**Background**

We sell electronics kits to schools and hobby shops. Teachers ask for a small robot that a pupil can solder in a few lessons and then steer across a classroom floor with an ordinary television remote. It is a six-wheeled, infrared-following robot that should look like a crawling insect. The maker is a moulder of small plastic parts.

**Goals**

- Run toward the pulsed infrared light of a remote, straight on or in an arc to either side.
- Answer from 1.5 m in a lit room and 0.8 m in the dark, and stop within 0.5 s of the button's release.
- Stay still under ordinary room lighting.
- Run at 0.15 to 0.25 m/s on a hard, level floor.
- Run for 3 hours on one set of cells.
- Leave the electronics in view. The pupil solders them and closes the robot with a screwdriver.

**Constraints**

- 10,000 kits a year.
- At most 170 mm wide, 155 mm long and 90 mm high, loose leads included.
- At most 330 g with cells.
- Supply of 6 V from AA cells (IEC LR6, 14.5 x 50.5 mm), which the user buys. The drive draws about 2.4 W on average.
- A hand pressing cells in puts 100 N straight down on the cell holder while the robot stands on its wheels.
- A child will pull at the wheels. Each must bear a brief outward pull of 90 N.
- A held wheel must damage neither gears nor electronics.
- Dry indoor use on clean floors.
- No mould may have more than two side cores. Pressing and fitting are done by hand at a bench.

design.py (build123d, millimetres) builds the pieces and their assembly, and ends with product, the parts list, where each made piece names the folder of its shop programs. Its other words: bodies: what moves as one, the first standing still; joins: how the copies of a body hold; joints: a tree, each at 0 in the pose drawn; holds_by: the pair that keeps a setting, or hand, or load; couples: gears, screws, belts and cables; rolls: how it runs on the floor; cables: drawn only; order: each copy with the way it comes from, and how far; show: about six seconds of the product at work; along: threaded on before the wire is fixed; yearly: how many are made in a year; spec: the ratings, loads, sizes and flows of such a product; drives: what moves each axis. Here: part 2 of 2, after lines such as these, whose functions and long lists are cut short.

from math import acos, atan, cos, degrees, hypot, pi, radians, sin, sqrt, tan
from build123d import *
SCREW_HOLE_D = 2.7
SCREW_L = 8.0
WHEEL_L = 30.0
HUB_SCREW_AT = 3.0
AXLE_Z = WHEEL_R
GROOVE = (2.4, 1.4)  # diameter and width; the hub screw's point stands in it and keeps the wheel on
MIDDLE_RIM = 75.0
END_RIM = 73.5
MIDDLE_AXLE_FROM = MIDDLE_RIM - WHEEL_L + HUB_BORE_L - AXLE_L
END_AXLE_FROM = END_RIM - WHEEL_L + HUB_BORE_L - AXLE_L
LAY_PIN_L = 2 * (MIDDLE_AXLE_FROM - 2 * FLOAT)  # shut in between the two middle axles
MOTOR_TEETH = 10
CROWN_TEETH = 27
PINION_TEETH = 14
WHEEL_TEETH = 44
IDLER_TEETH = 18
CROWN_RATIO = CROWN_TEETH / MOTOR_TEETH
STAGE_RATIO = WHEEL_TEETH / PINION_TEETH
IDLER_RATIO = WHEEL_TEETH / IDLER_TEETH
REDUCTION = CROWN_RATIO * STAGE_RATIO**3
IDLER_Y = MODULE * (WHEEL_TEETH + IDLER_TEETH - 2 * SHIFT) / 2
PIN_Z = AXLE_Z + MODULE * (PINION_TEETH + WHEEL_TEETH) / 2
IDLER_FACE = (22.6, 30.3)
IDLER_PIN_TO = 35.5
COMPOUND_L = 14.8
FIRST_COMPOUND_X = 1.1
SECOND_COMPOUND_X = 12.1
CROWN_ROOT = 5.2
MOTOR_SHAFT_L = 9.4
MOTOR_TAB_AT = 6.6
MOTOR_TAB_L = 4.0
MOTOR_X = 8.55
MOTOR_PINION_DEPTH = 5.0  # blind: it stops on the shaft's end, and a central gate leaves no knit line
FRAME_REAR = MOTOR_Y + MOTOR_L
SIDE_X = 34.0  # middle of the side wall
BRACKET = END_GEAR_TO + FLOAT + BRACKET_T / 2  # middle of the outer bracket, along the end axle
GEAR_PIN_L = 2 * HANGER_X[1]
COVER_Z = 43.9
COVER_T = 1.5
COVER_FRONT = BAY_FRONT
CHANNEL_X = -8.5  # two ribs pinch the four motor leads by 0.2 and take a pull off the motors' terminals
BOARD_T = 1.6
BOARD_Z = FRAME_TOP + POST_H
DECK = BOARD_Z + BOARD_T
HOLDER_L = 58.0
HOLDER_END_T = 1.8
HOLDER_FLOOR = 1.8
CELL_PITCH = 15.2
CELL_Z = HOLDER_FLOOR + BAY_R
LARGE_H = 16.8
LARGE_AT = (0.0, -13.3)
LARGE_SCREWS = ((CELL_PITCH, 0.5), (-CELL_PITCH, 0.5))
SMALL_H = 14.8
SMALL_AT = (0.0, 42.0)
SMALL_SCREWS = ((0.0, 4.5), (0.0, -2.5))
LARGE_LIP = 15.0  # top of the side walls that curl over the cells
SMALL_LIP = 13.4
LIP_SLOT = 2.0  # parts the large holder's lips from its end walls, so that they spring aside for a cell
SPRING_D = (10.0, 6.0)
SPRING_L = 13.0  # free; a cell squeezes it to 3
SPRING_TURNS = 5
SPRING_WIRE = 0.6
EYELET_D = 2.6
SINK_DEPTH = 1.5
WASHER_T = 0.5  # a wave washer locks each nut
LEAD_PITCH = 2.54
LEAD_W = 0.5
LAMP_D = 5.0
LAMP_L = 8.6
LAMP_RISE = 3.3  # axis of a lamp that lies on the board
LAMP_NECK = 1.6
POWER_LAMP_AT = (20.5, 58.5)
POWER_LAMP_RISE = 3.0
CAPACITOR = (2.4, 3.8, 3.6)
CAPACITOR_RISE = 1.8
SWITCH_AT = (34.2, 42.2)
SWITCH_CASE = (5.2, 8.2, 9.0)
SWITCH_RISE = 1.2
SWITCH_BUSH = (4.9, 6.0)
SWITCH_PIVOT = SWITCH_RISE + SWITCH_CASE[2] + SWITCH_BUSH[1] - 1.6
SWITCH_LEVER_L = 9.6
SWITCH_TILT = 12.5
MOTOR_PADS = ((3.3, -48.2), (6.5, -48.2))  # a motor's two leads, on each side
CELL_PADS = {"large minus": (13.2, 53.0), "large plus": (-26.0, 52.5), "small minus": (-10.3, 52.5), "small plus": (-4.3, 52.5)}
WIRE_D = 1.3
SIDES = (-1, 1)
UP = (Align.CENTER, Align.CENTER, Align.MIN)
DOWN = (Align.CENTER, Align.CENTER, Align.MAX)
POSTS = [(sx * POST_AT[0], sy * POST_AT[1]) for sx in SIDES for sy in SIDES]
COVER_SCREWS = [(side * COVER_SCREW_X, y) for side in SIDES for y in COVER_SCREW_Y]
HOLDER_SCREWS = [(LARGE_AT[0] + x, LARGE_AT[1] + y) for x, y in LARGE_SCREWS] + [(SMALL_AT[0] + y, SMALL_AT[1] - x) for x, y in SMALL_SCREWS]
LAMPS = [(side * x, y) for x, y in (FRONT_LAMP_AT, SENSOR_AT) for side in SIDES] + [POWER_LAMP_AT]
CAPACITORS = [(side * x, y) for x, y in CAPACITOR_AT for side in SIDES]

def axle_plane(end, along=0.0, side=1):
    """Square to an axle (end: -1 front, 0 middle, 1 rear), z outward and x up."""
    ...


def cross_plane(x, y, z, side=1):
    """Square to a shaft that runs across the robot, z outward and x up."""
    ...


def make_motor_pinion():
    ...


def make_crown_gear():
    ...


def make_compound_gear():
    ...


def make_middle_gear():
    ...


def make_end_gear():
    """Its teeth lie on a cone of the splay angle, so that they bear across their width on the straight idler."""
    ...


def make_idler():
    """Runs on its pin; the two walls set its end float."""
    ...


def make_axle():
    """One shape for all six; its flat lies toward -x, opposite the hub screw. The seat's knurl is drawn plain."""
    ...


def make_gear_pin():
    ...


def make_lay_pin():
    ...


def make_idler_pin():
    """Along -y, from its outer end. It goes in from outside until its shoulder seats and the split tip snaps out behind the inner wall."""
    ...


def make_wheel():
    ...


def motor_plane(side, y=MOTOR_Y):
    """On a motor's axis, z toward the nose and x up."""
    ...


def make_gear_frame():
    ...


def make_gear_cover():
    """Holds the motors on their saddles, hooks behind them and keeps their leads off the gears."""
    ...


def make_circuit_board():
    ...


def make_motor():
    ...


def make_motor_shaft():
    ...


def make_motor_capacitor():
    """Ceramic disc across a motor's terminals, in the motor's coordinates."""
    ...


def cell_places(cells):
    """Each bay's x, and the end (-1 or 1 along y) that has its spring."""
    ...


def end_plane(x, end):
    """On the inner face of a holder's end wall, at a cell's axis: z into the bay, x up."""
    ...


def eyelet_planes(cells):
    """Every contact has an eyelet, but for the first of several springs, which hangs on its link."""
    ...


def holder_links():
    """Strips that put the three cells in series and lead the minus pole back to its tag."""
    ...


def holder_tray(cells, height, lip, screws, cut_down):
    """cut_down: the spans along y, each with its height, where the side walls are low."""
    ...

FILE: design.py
def holder_contacts(cells):
    taper = degrees(atan((SPRING_D[0] - SPRING_D[1]) / 2 / SPRING_L))
    coil = Helix(SPRING_L / SPRING_TURNS, SPRING_L, SPRING_D[0] / 2, center=(0, 0, SPRING_WIRE / 2 + 0.05), cone_angle=-taper)
    with BuildPart() as spring:
        with BuildSketch(Plane(coil @ 0, z_dir=coil % 0)):
            Circle(SPRING_WIRE / 2)
        sweep(path=coil, is_frenet=True)
        with Locations((0, 0, 0.15)):  # its tail lies under the eyelet
            Box(SPRING_D[0] / 2 + 0.5, 0.8, 0.3, align=(Align.MIN, Align.CENTER, Align.CENTER))
    with BuildPart() as eyelet:
        Cylinder(2.1, 0.8, align=UP)
        fillet(eyelet.edges().group_by(Axis.Z)[-1], 0.4)
        Cylinder(EYELET_D / 2, HOLDER_END_T, align=DOWN)
        with Locations((0, 0, 0.7 - HOLDER_END_T)):
            with PolarLocations(1.9, 6):  # split and turned over outside
                Box(1.9, 1.2, 0.5, align=DOWN)
        Cylinder(0.8, 3 * HOLDER_END_T, mode=Mode.SUBTRACT)
    with BuildPart() as contacts:
        with Locations(*eyelet_planes(cells)):
            add(eyelet.part)
        if cells > 1:
            add(holder_links())
        with Locations(*[end_plane(x, end) for x, end in cell_places(cells)]):
            add(spring.part)
    return contacts.part


def make_large_holder_tray():
    inside = HOLDER_L / 2 - HOLDER_END_T
    spans = ((-inside, LIP_SLOT - inside), (-10, 9), (inside - LIP_SLOT, inside))
    return holder_tray(3, LARGE_H, LARGE_LIP, LARGE_SCREWS, [(*span, CELL_Z - 1) for span in spans])


def make_large_holder_contacts():
    return holder_contacts(3)


def make_small_holder_tray():
    inside = HOLDER_L / 2 - HOLDER_END_T
    return holder_tray(1, SMALL_H, SMALL_LIP, SMALL_SCREWS, [(-inside, -8.5, CELL_Z - 2.5), (7.5, inside, CELL_Z - 2.5)])


def make_small_holder_contacts():
    return holder_contacts(1)


def lamp_body():
    """T-1 3/4 package, its flange on z = 0."""
    with BuildPart() as body:
        Cylinder(LAMP_D / 2, LAMP_L, align=UP)
        fillet(body.edges().group_by(Axis.Z)[-1], LAMP_D / 2 - 0.05)
        Cylinder(LAMP_D / 2 + 0.4, 1, align=UP)
    return body.part


def make_lying_lamp():
    """Lamp or phototransistor with its leads bent so that it looks toward -y; the board's top is z = 0."""
    with BuildPart() as lamp:
        with Locations(Location((0, -LAMP_NECK, LAMP_RISE), (90, 0, 0))):
            add(lamp_body())
        with Locations(*[(side * LEAD_PITCH / 2, LEAD_W / 2, LAMP_RISE + LEAD_W / 2) for side in SIDES]):
            Box(LEAD_W, LAMP_NECK + LEAD_W, LEAD_W, align=(Align.CENTER, Align.MAX, Align.MAX))
            Box(LEAD_W, LEAD_W, LAMP_RISE + BOARD_T + 1.2, align=(Align.CENTER, Align.MAX, Align.MAX))
    return lamp.part


def make_power_lamp():
    with BuildPart() as lamp:
        with Locations((0, 0, POWER_LAMP_RISE)):
            add(lamp_body())
            with GridLocations(LEAD_PITCH, 0, 2, 1):
                Box(LEAD_W, LEAD_W, POWER_LAMP_RISE + BOARD_T + 1, align=DOWN)
    return lamp.part


def make_capacitor():
    """Dipped multilayer capacitor; the board's top is z = 0."""
    with BuildPart() as capacitor:
        with Locations((0, 0, CAPACITOR_RISE)):
            Box(*CAPACITOR, align=UP)
        fillet(capacitor.edges(), CAPACITOR[0] / 2 - 0.1)
        with Locations(*[(0, side * LEAD_PITCH / 2, CAPACITOR_RISE + 1.2) for side in SIDES]):
            Cone(LEAD_W / 2 + 0.05, 0.6, 2, align=DOWN)
            Cylinder(LEAD_W / 2, CAPACITOR_RISE + BOARD_T + 2.2, align=DOWN)
    return capacitor.part


def make_switch_case():
    with BuildPart() as case:
        Box(*SWITCH_CASE[:2], SWITCH_RISE + SWITCH_CASE[2] - 0.4, align=UP)
        Box(SWITCH_CASE[0], SWITCH_CASE[1] - 1.2, SWITCH_RISE, align=UP, mode=Mode.SUBTRACT)
        add(make_switch_terminals(), mode=Mode.SUBTRACT)
    return case.part


def make_switch_terminals():
    with BuildPart() as terminals:
        with Locations(*[(0, k * LEAD_PITCH, SWITCH_RISE + 2) for k in (-1, 0, 1)]):
            Box(0.8, LEAD_W, SWITCH_RISE + BOARD_T + 3.2, align=DOWN)
    return terminals.part


def make_switch_bush():
    top = SWITCH_RISE + SWITCH_CASE[2]
    with BuildPart() as bush:
        with Locations((0, 0, top)):
            Box(*SWITCH_CASE[:2], 0.4, align=DOWN)
            Cylinder(SWITCH_BUSH[0] / 2, SWITCH_BUSH[1], align=UP)
        chamfer(bush.edges().group_by(Axis.Z)[-1], 0.3)
        for z in (top + 0.4, top + 2.6):  # two nuts with a washer between
            with BuildSketch(Plane.XY.offset(z)):
                RegularPolygon(3.2, 6, major_radius=False)
            extrude(amount=1.5)
        with Locations((0, 0, top + 2.0)):
            Cylinder(3.9, 0.5, align=UP)
        with Locations((0, 0, SWITCH_PIVOT - 1.65)):
            Cylinder(1.65, SWITCH_BUSH[1], align=UP, mode=Mode.SUBTRACT)
    return bush.part


def make_switch_lever():
    """Upright, with its pivot at the origin."""
    with BuildPart() as lever:
        Sphere(1.6)
        Cone(0.85, 1.25, SWITCH_LEVER_L, align=UP)
        fillet(lever.edges().group_by(Axis.Z)[-1], 0.9)
    return lever.part


def cross_recess(top, across):
    with BuildPart() as recess:
        with Locations((0, 0, top)):
            Cone(0.35, across / 2, across / 2, align=DOWN)
        with BuildSketch():
            Rectangle(across, 0.6)
            Rectangle(0.6, across)
        extrude(amount=across, both=True, mode=Mode.INTERSECT)
    return recess.part


def make_pan_screw():
    """Thread-forming screw for plastics, 2.5 x 8, with a cone point."""
    with BuildPart() as screw:
        Cylinder(2.2, 1.7, align=UP)
        fillet(screw.edges().group_by(Axis.Z)[-1], 1.0)
        Cylinder(1.25, SCREW_L, align=DOWN)
        chamfer(screw.edges().group_by(Axis.Z)[0], 0.85)
        add(cross_recess(1.7, 2.6), mode=Mode.SUBTRACT)
    return screw.part


def make_holder_screw():
    """ISO 7046 M2.5 x 6."""
    with BuildPart() as screw:
        Cone(1.25, 2.75, SINK_DEPTH, align=DOWN)
        Cylinder(2.35, SINK_DEPTH, align=DOWN, mode=Mode.INTERSECT)
        Cylinder(1.25, 6, align=DOWN)
        chamfer(screw.edges().group_by(Axis.Z)[0], 0.25)
        add(cross_recess(0, 2.8), mode=Mode.SUBTRACT)
    return screw.part


def make_holder_washer():
    """DIN 137 M2.5, pressed flat."""
    with BuildPart() as washer:
        with BuildSketch():
            Circle(3.0)
            Circle(SCREW_HOLE_D / 2, mode=Mode.SUBTRACT)
        extrude(amount=WASHER_T)
    return washer.part


def make_holder_nut():
    """ISO 4032 M2.5."""
    with BuildPart() as nut:
        with BuildSketch():
            RegularPolygon(2.5, 6, major_radius=False)
            Circle(1.25, mode=Mode.SUBTRACT)
        extrude(amount=2)
    return nut.part


# Where everything lies

def in_mesh(turn, teeth, other, toward):
    """The turn of a gear with `other` teeth that lies in the direction `toward` from a gear turned by `turn`."""
    return toward + 180 + 180 / other - (turn - toward) * teeth / other


CROWN_TURN = 180 / CROWN_TEETH
MOTOR_PINION_TURN = 90 / MOTOR_TEETH  # a quarter pitch: with 27 teeth, the crown gear's gap stands that far below the motor's axis
FIRST_TURN = in_mesh(CROWN_TURN, PINION_TEETH, WHEEL_TEETH, 180)
SECOND_TURN = in_mesh(FIRST_TURN, PINION_TEETH, WHEEL_TEETH, 0)
MIDDLE_TURN = in_mesh(SECOND_TURN, PINION_TEETH, WHEEL_TEETH, 180)
CORNERS = [(side, end) for side in SIDES for end in SIDES]
AXLES = [(side, end) for side in SIDES for end in (-1, 0, 1)]
HUB_TURNS = dict(zip(AXLES, (166, 204, 130, 230, 180, 180)))  # where each hub screw points, from upright


def idler_turn(side, end):
    return in_mesh(MIDDLE_TURN, WHEEL_TEETH, IDLER_TEETH, -90 * side * end)


def end_turn(side, end):
    return in_mesh(idler_turn(side, end), IDLER_TEETH, WHEEL_TEETH, -90 * side * end)


def turned(plane, turn=0.0):
    return plane.location * Rot(0, 0, turn)


def wheel_place(side, end):
    return turned(axle_plane(end, (END_RIM if end else MIDDLE_RIM) - WHEEL_L, side), HUB_TURNS[side, end])


def hub_screw_place(side, end):
    return wheel_place(side, end) * cross_plane(GROOVE[0] / 2 + SCREW_L, 0, HUB_SCREW_AT).location


LARGE_PLACE = Location((*LARGE_AT, DECK))
SMALL_PLACE = Location((*SMALL_AT, DECK), (0, 0, -90))
SWITCH_PLACE = Location((*SWITCH_AT, DECK))

if __name__ == "__main__":
    idler, idler_pin, middle_gear, end_gear = make_idler(), make_idler_pin(), make_middle_gear(), make_end_gear()
    compound, crown, pinion = make_compound_gear(), make_crown_gear(), make_motor_pinion()
    axle, wheel = make_axle(), make_wheel()
    motor, motor_shaft, motor_capacitor = make_motor(), make_motor_shaft(), make_motor_capacitor()
    lying_lamp, capacitor = make_lying_lamp(), make_capacitor()
    pan_screw, holder_screw, holder_washer, holder_nut = make_pan_screw(), make_holder_screw(), make_holder_washer(), make_holder_nut()
    assembly = Compound(children=[
        Location() * make_gear_frame(),  # Gear frame-1
        Location() * make_gear_cover(),  # Gear cover-1
        *[turned(cross_plane(0, end * IDLER_Y, AXLE_Z, side), idler_turn(side, end)) * idler for side, end in CORNERS],  # Idler
        *[Location((side * IDLER_PIN_TO, end * IDLER_Y, AXLE_Z), (0, 0, -90 * side)) * idler_pin for side, end in CORNERS],  # Idler pin
        *[turned(axle_plane(0, 0, side), MIDDLE_TURN) * middle_gear for side in SIDES],  # Middle gear
        *[turned(axle_plane(0, MIDDLE_AXLE_FROM, side), HUB_TURNS[side, 0]) * axle for side in SIDES],  # Middle axle
        *[turned(axle_plane(end, 0, side), end_turn(side, end)) * end_gear for side, end in CORNERS],  # End gear
        *[turned(axle_plane(end, END_AXLE_FROM, side), HUB_TURNS[side, end]) * axle for side, end in CORNERS],  # End axle
        *[turned(axle_plane(0, FIRST_COMPOUND_X, side), FIRST_TURN) * compound for side in SIDES],  # Compound gear
        *[turned(cross_plane(SECOND_COMPOUND_X, 0, PIN_Z, side), SECOND_TURN) * compound for side in SIDES],  # Compound gear
        *[turned(cross_plane(0, 0, PIN_Z, side), CROWN_TURN) * crown for side in SIDES],  # Crown gear
        turned(cross_plane(-GEAR_PIN_L / 2, 0, PIN_Z)) * make_gear_pin(),  # Gear pin-1
        turned(axle_plane(0, -LAY_PIN_L / 2)) * make_lay_pin(),  # Lay pin-1
        *[turned(motor_plane(side)) * motor for side in SIDES],  # Motor
        *[turned(motor_plane(side)) * motor_shaft for side in SIDES],  # Motor shaft
        *[turned(motor_plane(side)) * motor_capacitor for side in SIDES],  # Motor capacitor
        *[turned(motor_plane(side).offset(MOTOR_SHAFT_L - MOTOR_PINION_DEPTH), 90 + side * MOTOR_PINION_TURN) * pinion for side in SIDES],  # Motor pinion
        *[wheel_place(side, end) * wheel for side, end in AXLES],  # Cup wheel
        *[hub_screw_place(side, end) * pan_screw for side, end in AXLES],  # Hub screw
        *[Location((x, y, COVER_Z + COVER_T)) * pan_screw for x, y in COVER_SCREWS],  # Frame screw
        *[Location((x, y, DECK)) * pan_screw for x, y in POSTS],  # Frame screw
        Location((0, 0, BOARD_Z)) * make_circuit_board(),  # Circuit board-1
        LARGE_PLACE * make_large_holder_tray(),  # Large holder tray-1
        LARGE_PLACE * make_large_holder_contacts(),  # Large holder contacts-1
        SMALL_PLACE * make_small_holder_tray(),  # Small holder tray-1
        SMALL_PLACE * make_small_holder_contacts(),  # Small holder contacts-1
        *[Location((x, y, DECK + HOLDER_FLOOR)) * holder_screw for x, y in HOLDER_SCREWS],  # Holder screw
        *[Location((x, y, BOARD_Z), (180, 0, 0)) * holder_washer for x, y in HOLDER_SCREWS],  # Holder washer
        *[Location((x, y, BOARD_Z - WASHER_T), (180, 0, 0)) * holder_nut for x, y in HOLDER_SCREWS],  # Holder nut
        *[Location((x, y, DECK)) * lying_lamp for x, y in LAMPS[:2]],  # Front lamp
        *[Location((x, y, DECK)) * lying_lamp for x, y in LAMPS[2:4]],  # Phototransistor
        Location((*POWER_LAMP_AT, DECK)) * make_power_lamp(),  # Power lamp-1
        *[Location((x, y, DECK)) * capacitor for x, y in CAPACITORS[:2]],  # Signal capacitor
        *[Location((x, y, DECK)) * capacitor for x, y in CAPACITORS[2:4]],  # Pulse capacitor
        *[Location((x, y, DECK)) * capacitor for x, y in CAPACITORS[4:]],  # Hold capacitor
        SWITCH_PLACE * make_switch_case(),  # Switch case-1
        SWITCH_PLACE * make_switch_terminals(),  # Switch terminals-1
        SWITCH_PLACE * make_switch_bush(),  # Switch bush-1
        SWITCH_PLACE * Location((0, 0, SWITCH_PIVOT), (SWITCH_TILT, 0, 0)) * make_switch_lever(),  # Switch lever-1
    ])


# Leads

RISING, FALLING, FORWARD, REARWARD = Vector(0, 0, 1), Vector(0, 0, -1), Vector(0, -1, 0), Vector(0, 1, 0)


def lead(finish, leaving, points, arriving):
    """A wire on the frame that runs smoothly through the points."""
    points = [Vector(p) for p in points]
    steps = [(b - a).normalized() for a, b in zip(points, points[1:])]
    ways = [Vector(leaving), *(a + b for a, b in zip(steps, steps[1:])), Vector(arriving)]
    return {"d": WIRE_D, "finish": finish, "through": [["frame", list(p), list(way.normalized())] for p, way in zip(points, ways)]}


def twisted(path, start):
    """One wire of a pair that is twisted about the path, a quarter turn from point to point."""
    points = [Vector(p) for p in path]
    strand = []
    for k, point in enumerate(points):
        way = (points[min(k + 1, len(points) - 1)] - points[max(k - 1, 0)]).normalized()
        across = way.cross(Vector(0, 0, 1)).normalized()
        angle = radians(start + 90 * k)
        strand.append(point + (across * cos(angle) + across.cross(way) * sin(angle)) * 0.8)
    return strand


def motor_lead(side, pole, arch, twist, lane):
    """From its pad over the nose, across to the left skid, back along the cover's channel and down to the motor of the other side."""
    x, y = MOTOR_PADS[pole]
    track, loose, channel = CHANNEL_X + lane * WIRE_D, CHANNEL_X + lane * 1.6, COVER_Z + COVER_T + WIRE_D / 2 + 0.05
    low = (pole == 1) == (side == 1)  # blue goes to the lower terminal: plus on one motor, minus on the other, as the mirrored trains need
    tab = Vector(-side * MOTOR_X, FRAME_REAR + MOTOR_TAB_L, PIN_Z + (1 - 2 * low) * MOTOR_TAB_AT)
    bow = (channel - tab.Z) / 2  # a half turn of slack behind the motor
    slack = [(track + (tab.X - track) * turn / 180, tab.Y + 4 + 2 * low + bow * sin(radians(turn)), tab.Z + bow * (1 + cos(radians(turn)))) for turn in range(0, 181, 45)]
    home = [(loose - 3, -37.5, 40), (loose - 1, -29, 44), (track, COVER_FRONT - 3, channel), (track, 0, channel), (track, FRAME_REAR, channel), *slack, tab]
    return lead("#2f86d0 plastic" if low else "#12a5a5 plastic", RISING, [(side * x, y, DECK), *arch, *twist, *home], FORWARD)


UPPER_PAIR = [(-2.5, -59.5, 39), (-7.5, -53.5, 34), (-11.5, -49.5, 31.5), (-15.5, -45, 29), (-16.5, -39, 30.5)]
LOWER_PAIR = [(-3, -61.5, 42.5), (-8, -57, 36.5), (-12.5, -52.5, 30), (-16.5, -48.5, 26.5), (-19, -43.5, 29)]
CELL_LEVEL = DECK + CELL_Z
LARGE_REAR = LARGE_AT[1] + HOLDER_L / 2
SMALL_LEFT, SMALL_RIGHT = SMALL_AT[0] - HOLDER_L / 2, SMALL_AT[0] + HOLDER_L / 2


def cell_lead(name, leaving, points):
    return lead("red plastic" if name.endswith("plus") else "black plastic", leaving, [*points, (*CELL_PADS[name], DECK)], FALLING)


# Rails: 6 V from the four cells in series, up to 0.59 A running and 1.15 A with both motors stalled. The resettable fuse F1 (holds 0.75 A) and then the toggle switch
#   cut all of it, drives included. It feeds the motors and the quad amplifier U1; the filter transistor Q7 gives sensors and preamplifiers 4.1 V, up to 8 mA.
#   C10 (22 uF, under the board) decouples that rail, so that light on one sensor runs one motor only
# Left channel, preamplifier Q3, half of U1, switch Q5 (BC337-40, 0.8 A), fuse F2, pads J5 and J6, a blue and a green lead to the right motor.
# Right channel: Q2, Q4, the other half of U1, Q6, F3, pads J7 and J8, a blue and a green lead to the left motor.
#   A motor takes up to 0.27 A running and 0.61 A stalled. Its transistor is fully on or off (0.2 W at stall), and its fuse (holds 0.25 A, trips by 0.5 A) cuts a jam off.
#   A channel answers a remote up to about 2 m in a lit room and 1 m in the dark, and runs on for 0.3 s after the last pulse.
# Small holder: red lead to J1, black to J2. Large holder: red lead to J3, black to J4. All leads are 0.25 mm2 and bear 3 A.
cables = [
    motor_lead(-1, 0, [(-2.5, -53, 55.5), (0.5, -59.5, 53), (1, -62.5, 47.5)], twisted(LOWER_PAIR, 90), 0.5),
    motor_lead(-1, 1, [(-5, -53, 56.5), (0.5, -58.5, 56), (3, -63.5, 52.5), (1.5, -64.5, 47)], twisted(LOWER_PAIR, 270), 1.5),
    motor_lead(1, 0, [(3.5, -53.5, 55.5), (4, -61, 52.5), (3, -64.5, 45.5)], twisted(UPPER_PAIR, 105), -1.5),
    motor_lead(1, 1, [(6, -53.5, 55.5), (6, -63, 50.5), (3.5, -65, 44)], twisted(UPPER_PAIR, 285), -0.5),
    cell_lead("small minus", REARWARD, [(SMALL_RIGHT + 0.7, SMALL_AT[1] + 2, CELL_LEVEL), (SMALL_RIGHT + 1.2, 50.5, 59.5), (26, 54, 60), (19, 51, 65), (6.8, 47, 74.5), (-10, 47, 76),
                                        (-26.5, 47, 79.4), (-35.6, 48, 79.6), (-39.3, 50, 73.4), (-34.8, 53, 65.8), (-22.7, 56, 59.5), (-14.5, 55.5, 57)]),
    cell_lead("small plus", (-1, 0.6, 0), [(SMALL_LEFT, SMALL_AT[1] + 1, CELL_LEVEL - 2), (SMALL_LEFT - 3, 47.5, 59.5), (-28.5, 52, 61), (-23.5, 53.2, 61), (-17, 54, 60.3), (-8, 54, 57)]),
    # The large holder's pair arches over the fourth cell, with slack to slide that cell in under it
    cell_lead("large plus", (0.4, 1, -0.2), [(-CELL_PITCH, LARGE_REAR, CELL_LEVEL), (-10, LARGE_REAR + 4, 57.5), (-2, 20, 57.5), (1.8, 20.5, 65), (1, 23.5, 75), (2.7, 30.5, 76.5), (8, 43.5, 69),
                                       (9, 50.5, 63), (5.5, 52.5, 59.5), (-6, 52, 59.3), (-16, 51.8, 58.8), (-23, 52, 56.5)]),
    cell_lead("large minus", REARWARD, [(CELL_PITCH / 2 + 1, LARGE_REAR + 0.3, DECK + 4), (7.5, 21, 58), (3.8, 20.5, 67), (2.6, 23.5, 75.5), (4.2, 30.5, 77), (9.5, 43.5, 69), (12.5, 51, 61.5)]),
]


# What moves, and how it goes together

NAMES = {-1: "left", 1: "right"}
ENDS = {-1: "front", 0: "middle", 1: "rear"}
ABOVE = {"from": [0, 0, 1], "travel": 30}
BELOW = {"from": [0, 0, -1], "travel": 30}
MOTOR = "small brushed DC motor 130, 6 V, 12500 rpm, knurled shaft"
SWITCH = "sub-miniature toggle switch, SPDT on-on, 3 A 28 V, board mounting"
PAN_SCREW = "thread-forming pan head screw for plastics 2.5x8, cone point"
LARGE_HOLDER = "battery holder 3 x AA, 58 x 47 x 17, leads, 4.5 V"
SMALL_HOLDER = "battery holder 1 x AA, 58 x 17 x 15, leads, 1.5 V"
MOTOR_RPM, MOTOR_RATED, MOTOR_STALL = 12500, 0.0007, 0.0036  # N m
EFFICIENCY = 0.9**4  # four moulded stages
RUN_SHARE, STALL_SHARE = 0.85, 0.71  # of 6 V that cells, fuses and transistor leave to a motor


def copies(name, count, first=1):
    return [f"{name}-{k}" for k in range(first, first + count)]


def hinge(name, plane, side):
    """A positive turn rolls the robot forward."""
    return {"name": name, "type": "hinge", "on": "frame", "moves": name, "at": list(plane.origin), "axis": list(plane.z_dir * side)}


def couple(follows, drive, ratio, follower, driver):
    return {"follows": follows, "drive": drive, "ratio": ratio, "between": [follower, driver]}


def screw(name, length, pitch, head=0.0):
    return {"bought": name, "material": "steel", "finish": "nickel", "threads": [{"male": True, "d": 2.5, "pitch": pitch, "from": [0, 0, -head], "to": [0, 0, -length]}]}


bodies, joints, couples, joins, drives = {"frame": ["Gear frame-1"], "lever": ["Switch lever-1"]}, [], [], [], []
middle_steps, end_steps, motor_steps, wheel_steps = {}, [], [], []
for n, side in enumerate(SIDES, 1):
    at = NAMES[side]
    middle, first, second, crown_gear, rotor = f"{at} middle", f"{at} first gear", f"{at} second gear", f"{at} crown", f"{at} rotor"
    bodies |= {first: [f"Compound gear-{n}"], second: [f"Compound gear-{n + 2}"], crown_gear: [f"Crown gear-{n}"], rotor: [f"Motor shaft-{n}", f"Motor pinion-{n}"]}
    joints += [hinge(first, axle_plane(0, FIRST_COMPOUND_X + COMPOUND_L / 2, side), side), hinge(second, cross_plane(SECOND_COMPOUND_X + COMPOUND_L / 2, 0, PIN_Z, side), side),
               hinge(crown_gear, cross_plane(CROWN_ROOT, 0, PIN_Z, side), side), hinge(rotor, motor_plane(side), -side)]
    # The motor drives the train; the couples count back from the axle to the motor
    couples += [couple(second, middle, -STAGE_RATIO, f"Compound gear-{n + 2}", f"Middle gear-{n}"),
                couple(first, second, -STAGE_RATIO, f"Compound gear-{n}", f"Compound gear-{n + 2}"),
                couple(crown_gear, first, -STAGE_RATIO, f"Crown gear-{n}", f"Compound gear-{n}"),
                couple(rotor, crown_gear, CROWN_RATIO, f"Motor pinion-{n}", f"Crown gear-{n}")]
    joins += [[f"Motor pinion-{n}", f"Motor shaft-{n}", "press"], [f"Motor capacitor-{n}", f"Motor-{n}", "solder"]]
    drives.append({"joint": middle, "by": [f"Motor-{n}", f"Motor shaft-{n}"], "rated": round(MOTOR_RATED * REDUCTION * EFFICIENCY, 3),
                   "peak": round(STALL_SHARE * MOTOR_STALL * REDUCTION * EFFICIENCY, 2), "speed": round(6 * RUN_SHARE * MOTOR_RPM / REDUCTION)})
    motor_steps += [{"group": f"{at} motor", "steps": [{"put": [f"Motor-{n}", f"Motor shaft-{n}"]}, {"put": [f"Motor pinion-{n}"], "from": [0, -1, 0], "travel": 10},
                                                      {"put": [f"Motor capacitor-{n}"], "from": [0, 1, 0], "travel": 10}]},
                    {"put": [f"@{at} motor"], "from": [0, 1, 0], "travel": 45}]
    for end in (0, -1, 1):
        name, w, out = f"{at} {ENDS[end]}", AXLES.index((side, end)) + 1, axle_plane(end, 0, side).z_dir
        if end:
            c = CORNERS.index((side, end)) + 1
            gear, axle, idle = f"End gear-{c}", f"End axle-{c}", f"{name} idler"
            bodies[idle] = [f"Idler-{c}"]
            joints.append(hinge(idle, cross_plane(sum(IDLER_FACE) / 2, end * IDLER_Y, AXLE_Z, side), side))
            couples += [couple(idle, middle, -IDLER_RATIO, f"Idler-{c}", f"Middle gear-{n}"), couple(name, idle, -1 / IDLER_RATIO, gear, f"Idler-{c}")]
            joins.append([f"Idler pin-{c}", "Gear frame-1", "snap"])
            end_steps += [{"put": [f"Idler-{c}"], "path": [[0, end * 1.3, 0], [0, 0, -30]]}, {"put": [f"Idler pin-{c}"], "from": [side, 0, 0], "travel": 25},
                          {"put": [gear], "path": [list(Vector(0, 0, side * end).cross(out) * 1.3), [0, 0, -30]]}, {"put": [axle], "from": list(out), "travel": 25}]
        else:
            gear, axle = f"Middle gear-{n}", f"Middle axle-{n}"
            middle_steps[side] = [{"put": [gear], **BELOW}, {"put": [axle], "from": list(out), "travel": 25}]
        bodies[name] = [axle, gear, f"Cup wheel-{w}", f"Hub screw-{w}"]
        joints.append(hinge(name, axle_plane(end, BRACKET if end else SIDE_X, side), side))
        joins.append([gear, axle, "press"])
        wheel_steps += [{"put": [f"Cup wheel-{w}"], "from": list(out), "travel": 40},
                        {"put": [f"Hub screw-{w}"], "from": list(Plane(hub_screw_place(side, end)).z_dir), "travel": 20}]

SWITCH_COPIES = ["Switch case-1", "Switch terminals-1", "Switch bush-1", "Switch lever-1"]
SOLDERED = [*copies("Front lamp", 2), *copies("Phototransistor", 2), "Power lamp-1", *copies("Signal capacitor", 2), *copies("Pulse capacitor", 2), *copies("Hold capacitor", 2)]

product = {
    "name": "Infrared sensing walking robot kit",
    "yearly": 10000,
    "pieces": {
        "Gear frame": {"folder": "gear_frame", "material": "ABS", "finish": "#b9b8b6 plastic"},
        "Gear cover": {"folder": "gear_cover", "material": "ABS", "finish": "#b9b8b6 plastic"},
        "Cup wheel": {"folder": "cup_wheel", "material": "ABS", "finish": "#999ca4 plastic"},
        "Idler": {"folder": "idler", "material": "acetal (POM)", "finish": "#2fa3bd plastic"},
        "End gear": {"folder": "end_gear", "material": "acetal (POM)", "finish": "#f08418 plastic"},
        "Middle gear": {"folder": "middle_gear", "material": "acetal (POM)", "finish": "#1f8a70 plastic"},
        "Compound gear": {"folder": "compound_gear", "material": "acetal (POM)", "finish": "white plastic"},
        "Crown gear": {"folder": "crown_gear", "material": "acetal (POM)", "finish": "white plastic"},
        "Motor pinion": {"folder": "motor_pinion", "material": "acetal (POM)", "finish": "white plastic"},
        "Middle axle": {"folder": "axle", "material": "steel C45", "finish": "nickel"},
        "End axle": {"folder": "axle", "material": "steel C45", "finish": "nickel"},
        "Gear pin": {"folder": "gear_pin", "material": "steel C45", "finish": "nickel"},
        "Lay pin": {"folder": "lay_pin", "material": "steel C45", "finish": "nickel"},
        "Idler pin": {"folder": "idler_pin", "material": "PA6", "finish": "#2fa3bd plastic"},
        "Circuit board": {"folder": "circuit_board", "material": "FR4", "finish": "#c2a255 plastic"},
        "Motor": {"bought": MOTOR, "material": "steel", "finish": "zinc steel", "grams": 16.6},
        "Motor shaft": {"bought": MOTOR, "material": "steel", "finish": "steel", "grams": 0.27},
        "Motor capacitor": {"bought": "ceramic disc capacitor 100 nF 50 V", "material": "ceramic", "finish": "#c9853a plastic", "grams": 0.1},
        "Large holder tray": {"bought": LARGE_HOLDER, "material": "PP", "finish": "#141214 plastic", "grams": 11},
        "Large holder contacts": {"bought": LARGE_HOLDER, "material": "spring steel, nickel plated", "finish": "nickel", "grams": 2.6},
        "Small holder tray": {"bought": SMALL_HOLDER, "material": "PP", "finish": "#141214 plastic", "grams": 4},
        "Small holder contacts": {"bought": SMALL_HOLDER, "material": "spring steel, nickel plated", "finish": "nickel", "grams": 0.7},
        "Front lamp": {"bought": "LED 5 mm red, 2 V 20 mA, leads bent", "material": "epoxy", "finish": "#b3141e plastic", "grams": 0.3},
        "Power lamp": {"bought": "LED 5 mm red, 2 V 20 mA", "material": "epoxy", "finish": "#dc1e14 plastic", "grams": 0.3},
        "Phototransistor": {"bought": "phototransistor 5 mm SFH300 FA, 880 nm, daylight filter", "material": "epoxy", "finish": "#141218 plastic", "grams": 0.3},
        "Signal capacitor": {"bought": "multilayer ceramic capacitor 10 nF 50 V, radial, 2.54 pitch", "material": "ceramic", "finish": "#2f9fdc plastic", "grams": 0.1},
        "Pulse capacitor": {"bought": "multilayer ceramic capacitor 2.2 nF 50 V, radial, 2.54 pitch", "material": "ceramic", "finish": "#2f9fdc plastic", "grams": 0.1},
        "Hold capacitor": {"bought": "multilayer ceramic capacitor 470 nF 50 V, radial, 2.54 pitch", "material": "ceramic", "finish": "#2f9fdc plastic", "grams": 0.1},
        "Switch case": {"bought": SWITCH, "material": "thermoset plastic", "finish": "#8e1424 plastic", "grams": 0.6},
        "Switch terminals": {"bought": SWITCH, "material": "brass", "finish": "tinned", "grams": 0.05},
        "Switch bush": {"bought": SWITCH, "material": "brass", "finish": "nickel plated", "grams": 1.4},
        "Switch lever": {"bought": SWITCH, "material": "brass", "finish": "chrome", "grams": 0.4},
        "Hub screw": screw(PAN_SCREW, SCREW_L, -1.12),
        "Frame screw": screw(PAN_SCREW, SCREW_L, -1.12),
        "Holder screw": screw("countersunk cross-recess screw ISO 7046 M2.5x6", 6, 0.45, SINK_DEPTH),
        "Holder washer": {"bought": "DIN137 M2.5"},
        "Holder nut": {"bought": "ISO4032 M2.5"},
    },
    "bodies": bodies,
    "joins": joins + [["Gear pin-1", "Gear frame-1", "press"]] + [[copy, "Circuit board-1", "solder"] for copy in SOLDERED + ["Switch terminals-1"]],
    "joints": joints + [{"name": "power switch", "type": "hinge", "on": "frame", "moves": "lever", "at": [*SWITCH_AT, DECK + SWITCH_PIVOT], "axis": [-1, 0, 0],
                         "range": [0, 2 * SWITCH_TILT], "holds_by": ["Switch lever-1", "Switch bush-1"]}],
    "couples": couples,
    "drives": drives,
    "rolls": {"along": [0, -1, 0], "wheels": [[f"{NAMES[side]} middle", f"Cup wheel-{AXLES.index((side, 0)) + 1}"] for side in SIDES]},
    "cables": cables,
    # The teeth are greased before the cover goes on, and the leads are soldered before the deck does; neither is a step here
    # Each axle is pressed home with its gear against the inner wall, and an anvil from below, forked at the middle axles, behind that wall
    "order": [
        {"put": ["Gear frame-1"]}, *middle_steps[-1], {"put": copies("Compound gear", 2), **BELOW},
        {"put": ["Lay pin-1"], "from": [1, 0, 0], "travel": 60}, *middle_steps[1], *end_steps,
        {"put": copies("Crown gear", 2), **ABOVE}, {"put": copies("Compound gear", 2, 3), **ABOVE},
        {"put": ["Gear pin-1"], "from": [1, 0, 0], "travel": 70}, *motor_steps,
        {"put": ["Gear cover-1"], **ABOVE}, {"put": copies("Frame screw", 4), **ABOVE},
        {"group": "deck", "steps": [
            {"put": ["Circuit board-1"]}, {"put": SOLDERED, **ABOVE}, {"put": SWITCH_COPIES, **ABOVE},
            {"put": ["Large holder tray-1", "Large holder contacts-1"], **ABOVE}, {"put": ["Small holder tray-1", "Small holder contacts-1"], **ABOVE},
            {"put": copies("Holder screw", 4), **ABOVE}, {"put": copies("Holder washer", 4), **BELOW}, {"put": copies("Holder nut", 4), **BELOW}]},
        {"put": ["@deck"], **ABOVE}, {"put": copies("Frame screw", 4, 5), **ABOVE}, *wheel_steps],
    "show": [{"move": {"power switch": 2 * SWITCH_TILT}, "seconds": 0.8}, {"light": True, "seconds": 0.5},
             {"move": {"roll": 110}, "seconds": 2}, {"move": {"roll": 275}, "seconds": 2.7}],
    "spec": {"size": [150, 132, 75], "grams": 180, "volts": 6, "watts": 3.2,
             "loads": [{"on": "Large holder tray-1", "newtons": 100, "way": [0, 0, -1]}] + [{"joint": d["joint"], "newton_metres": d["peak"]} for d in drives]},
}
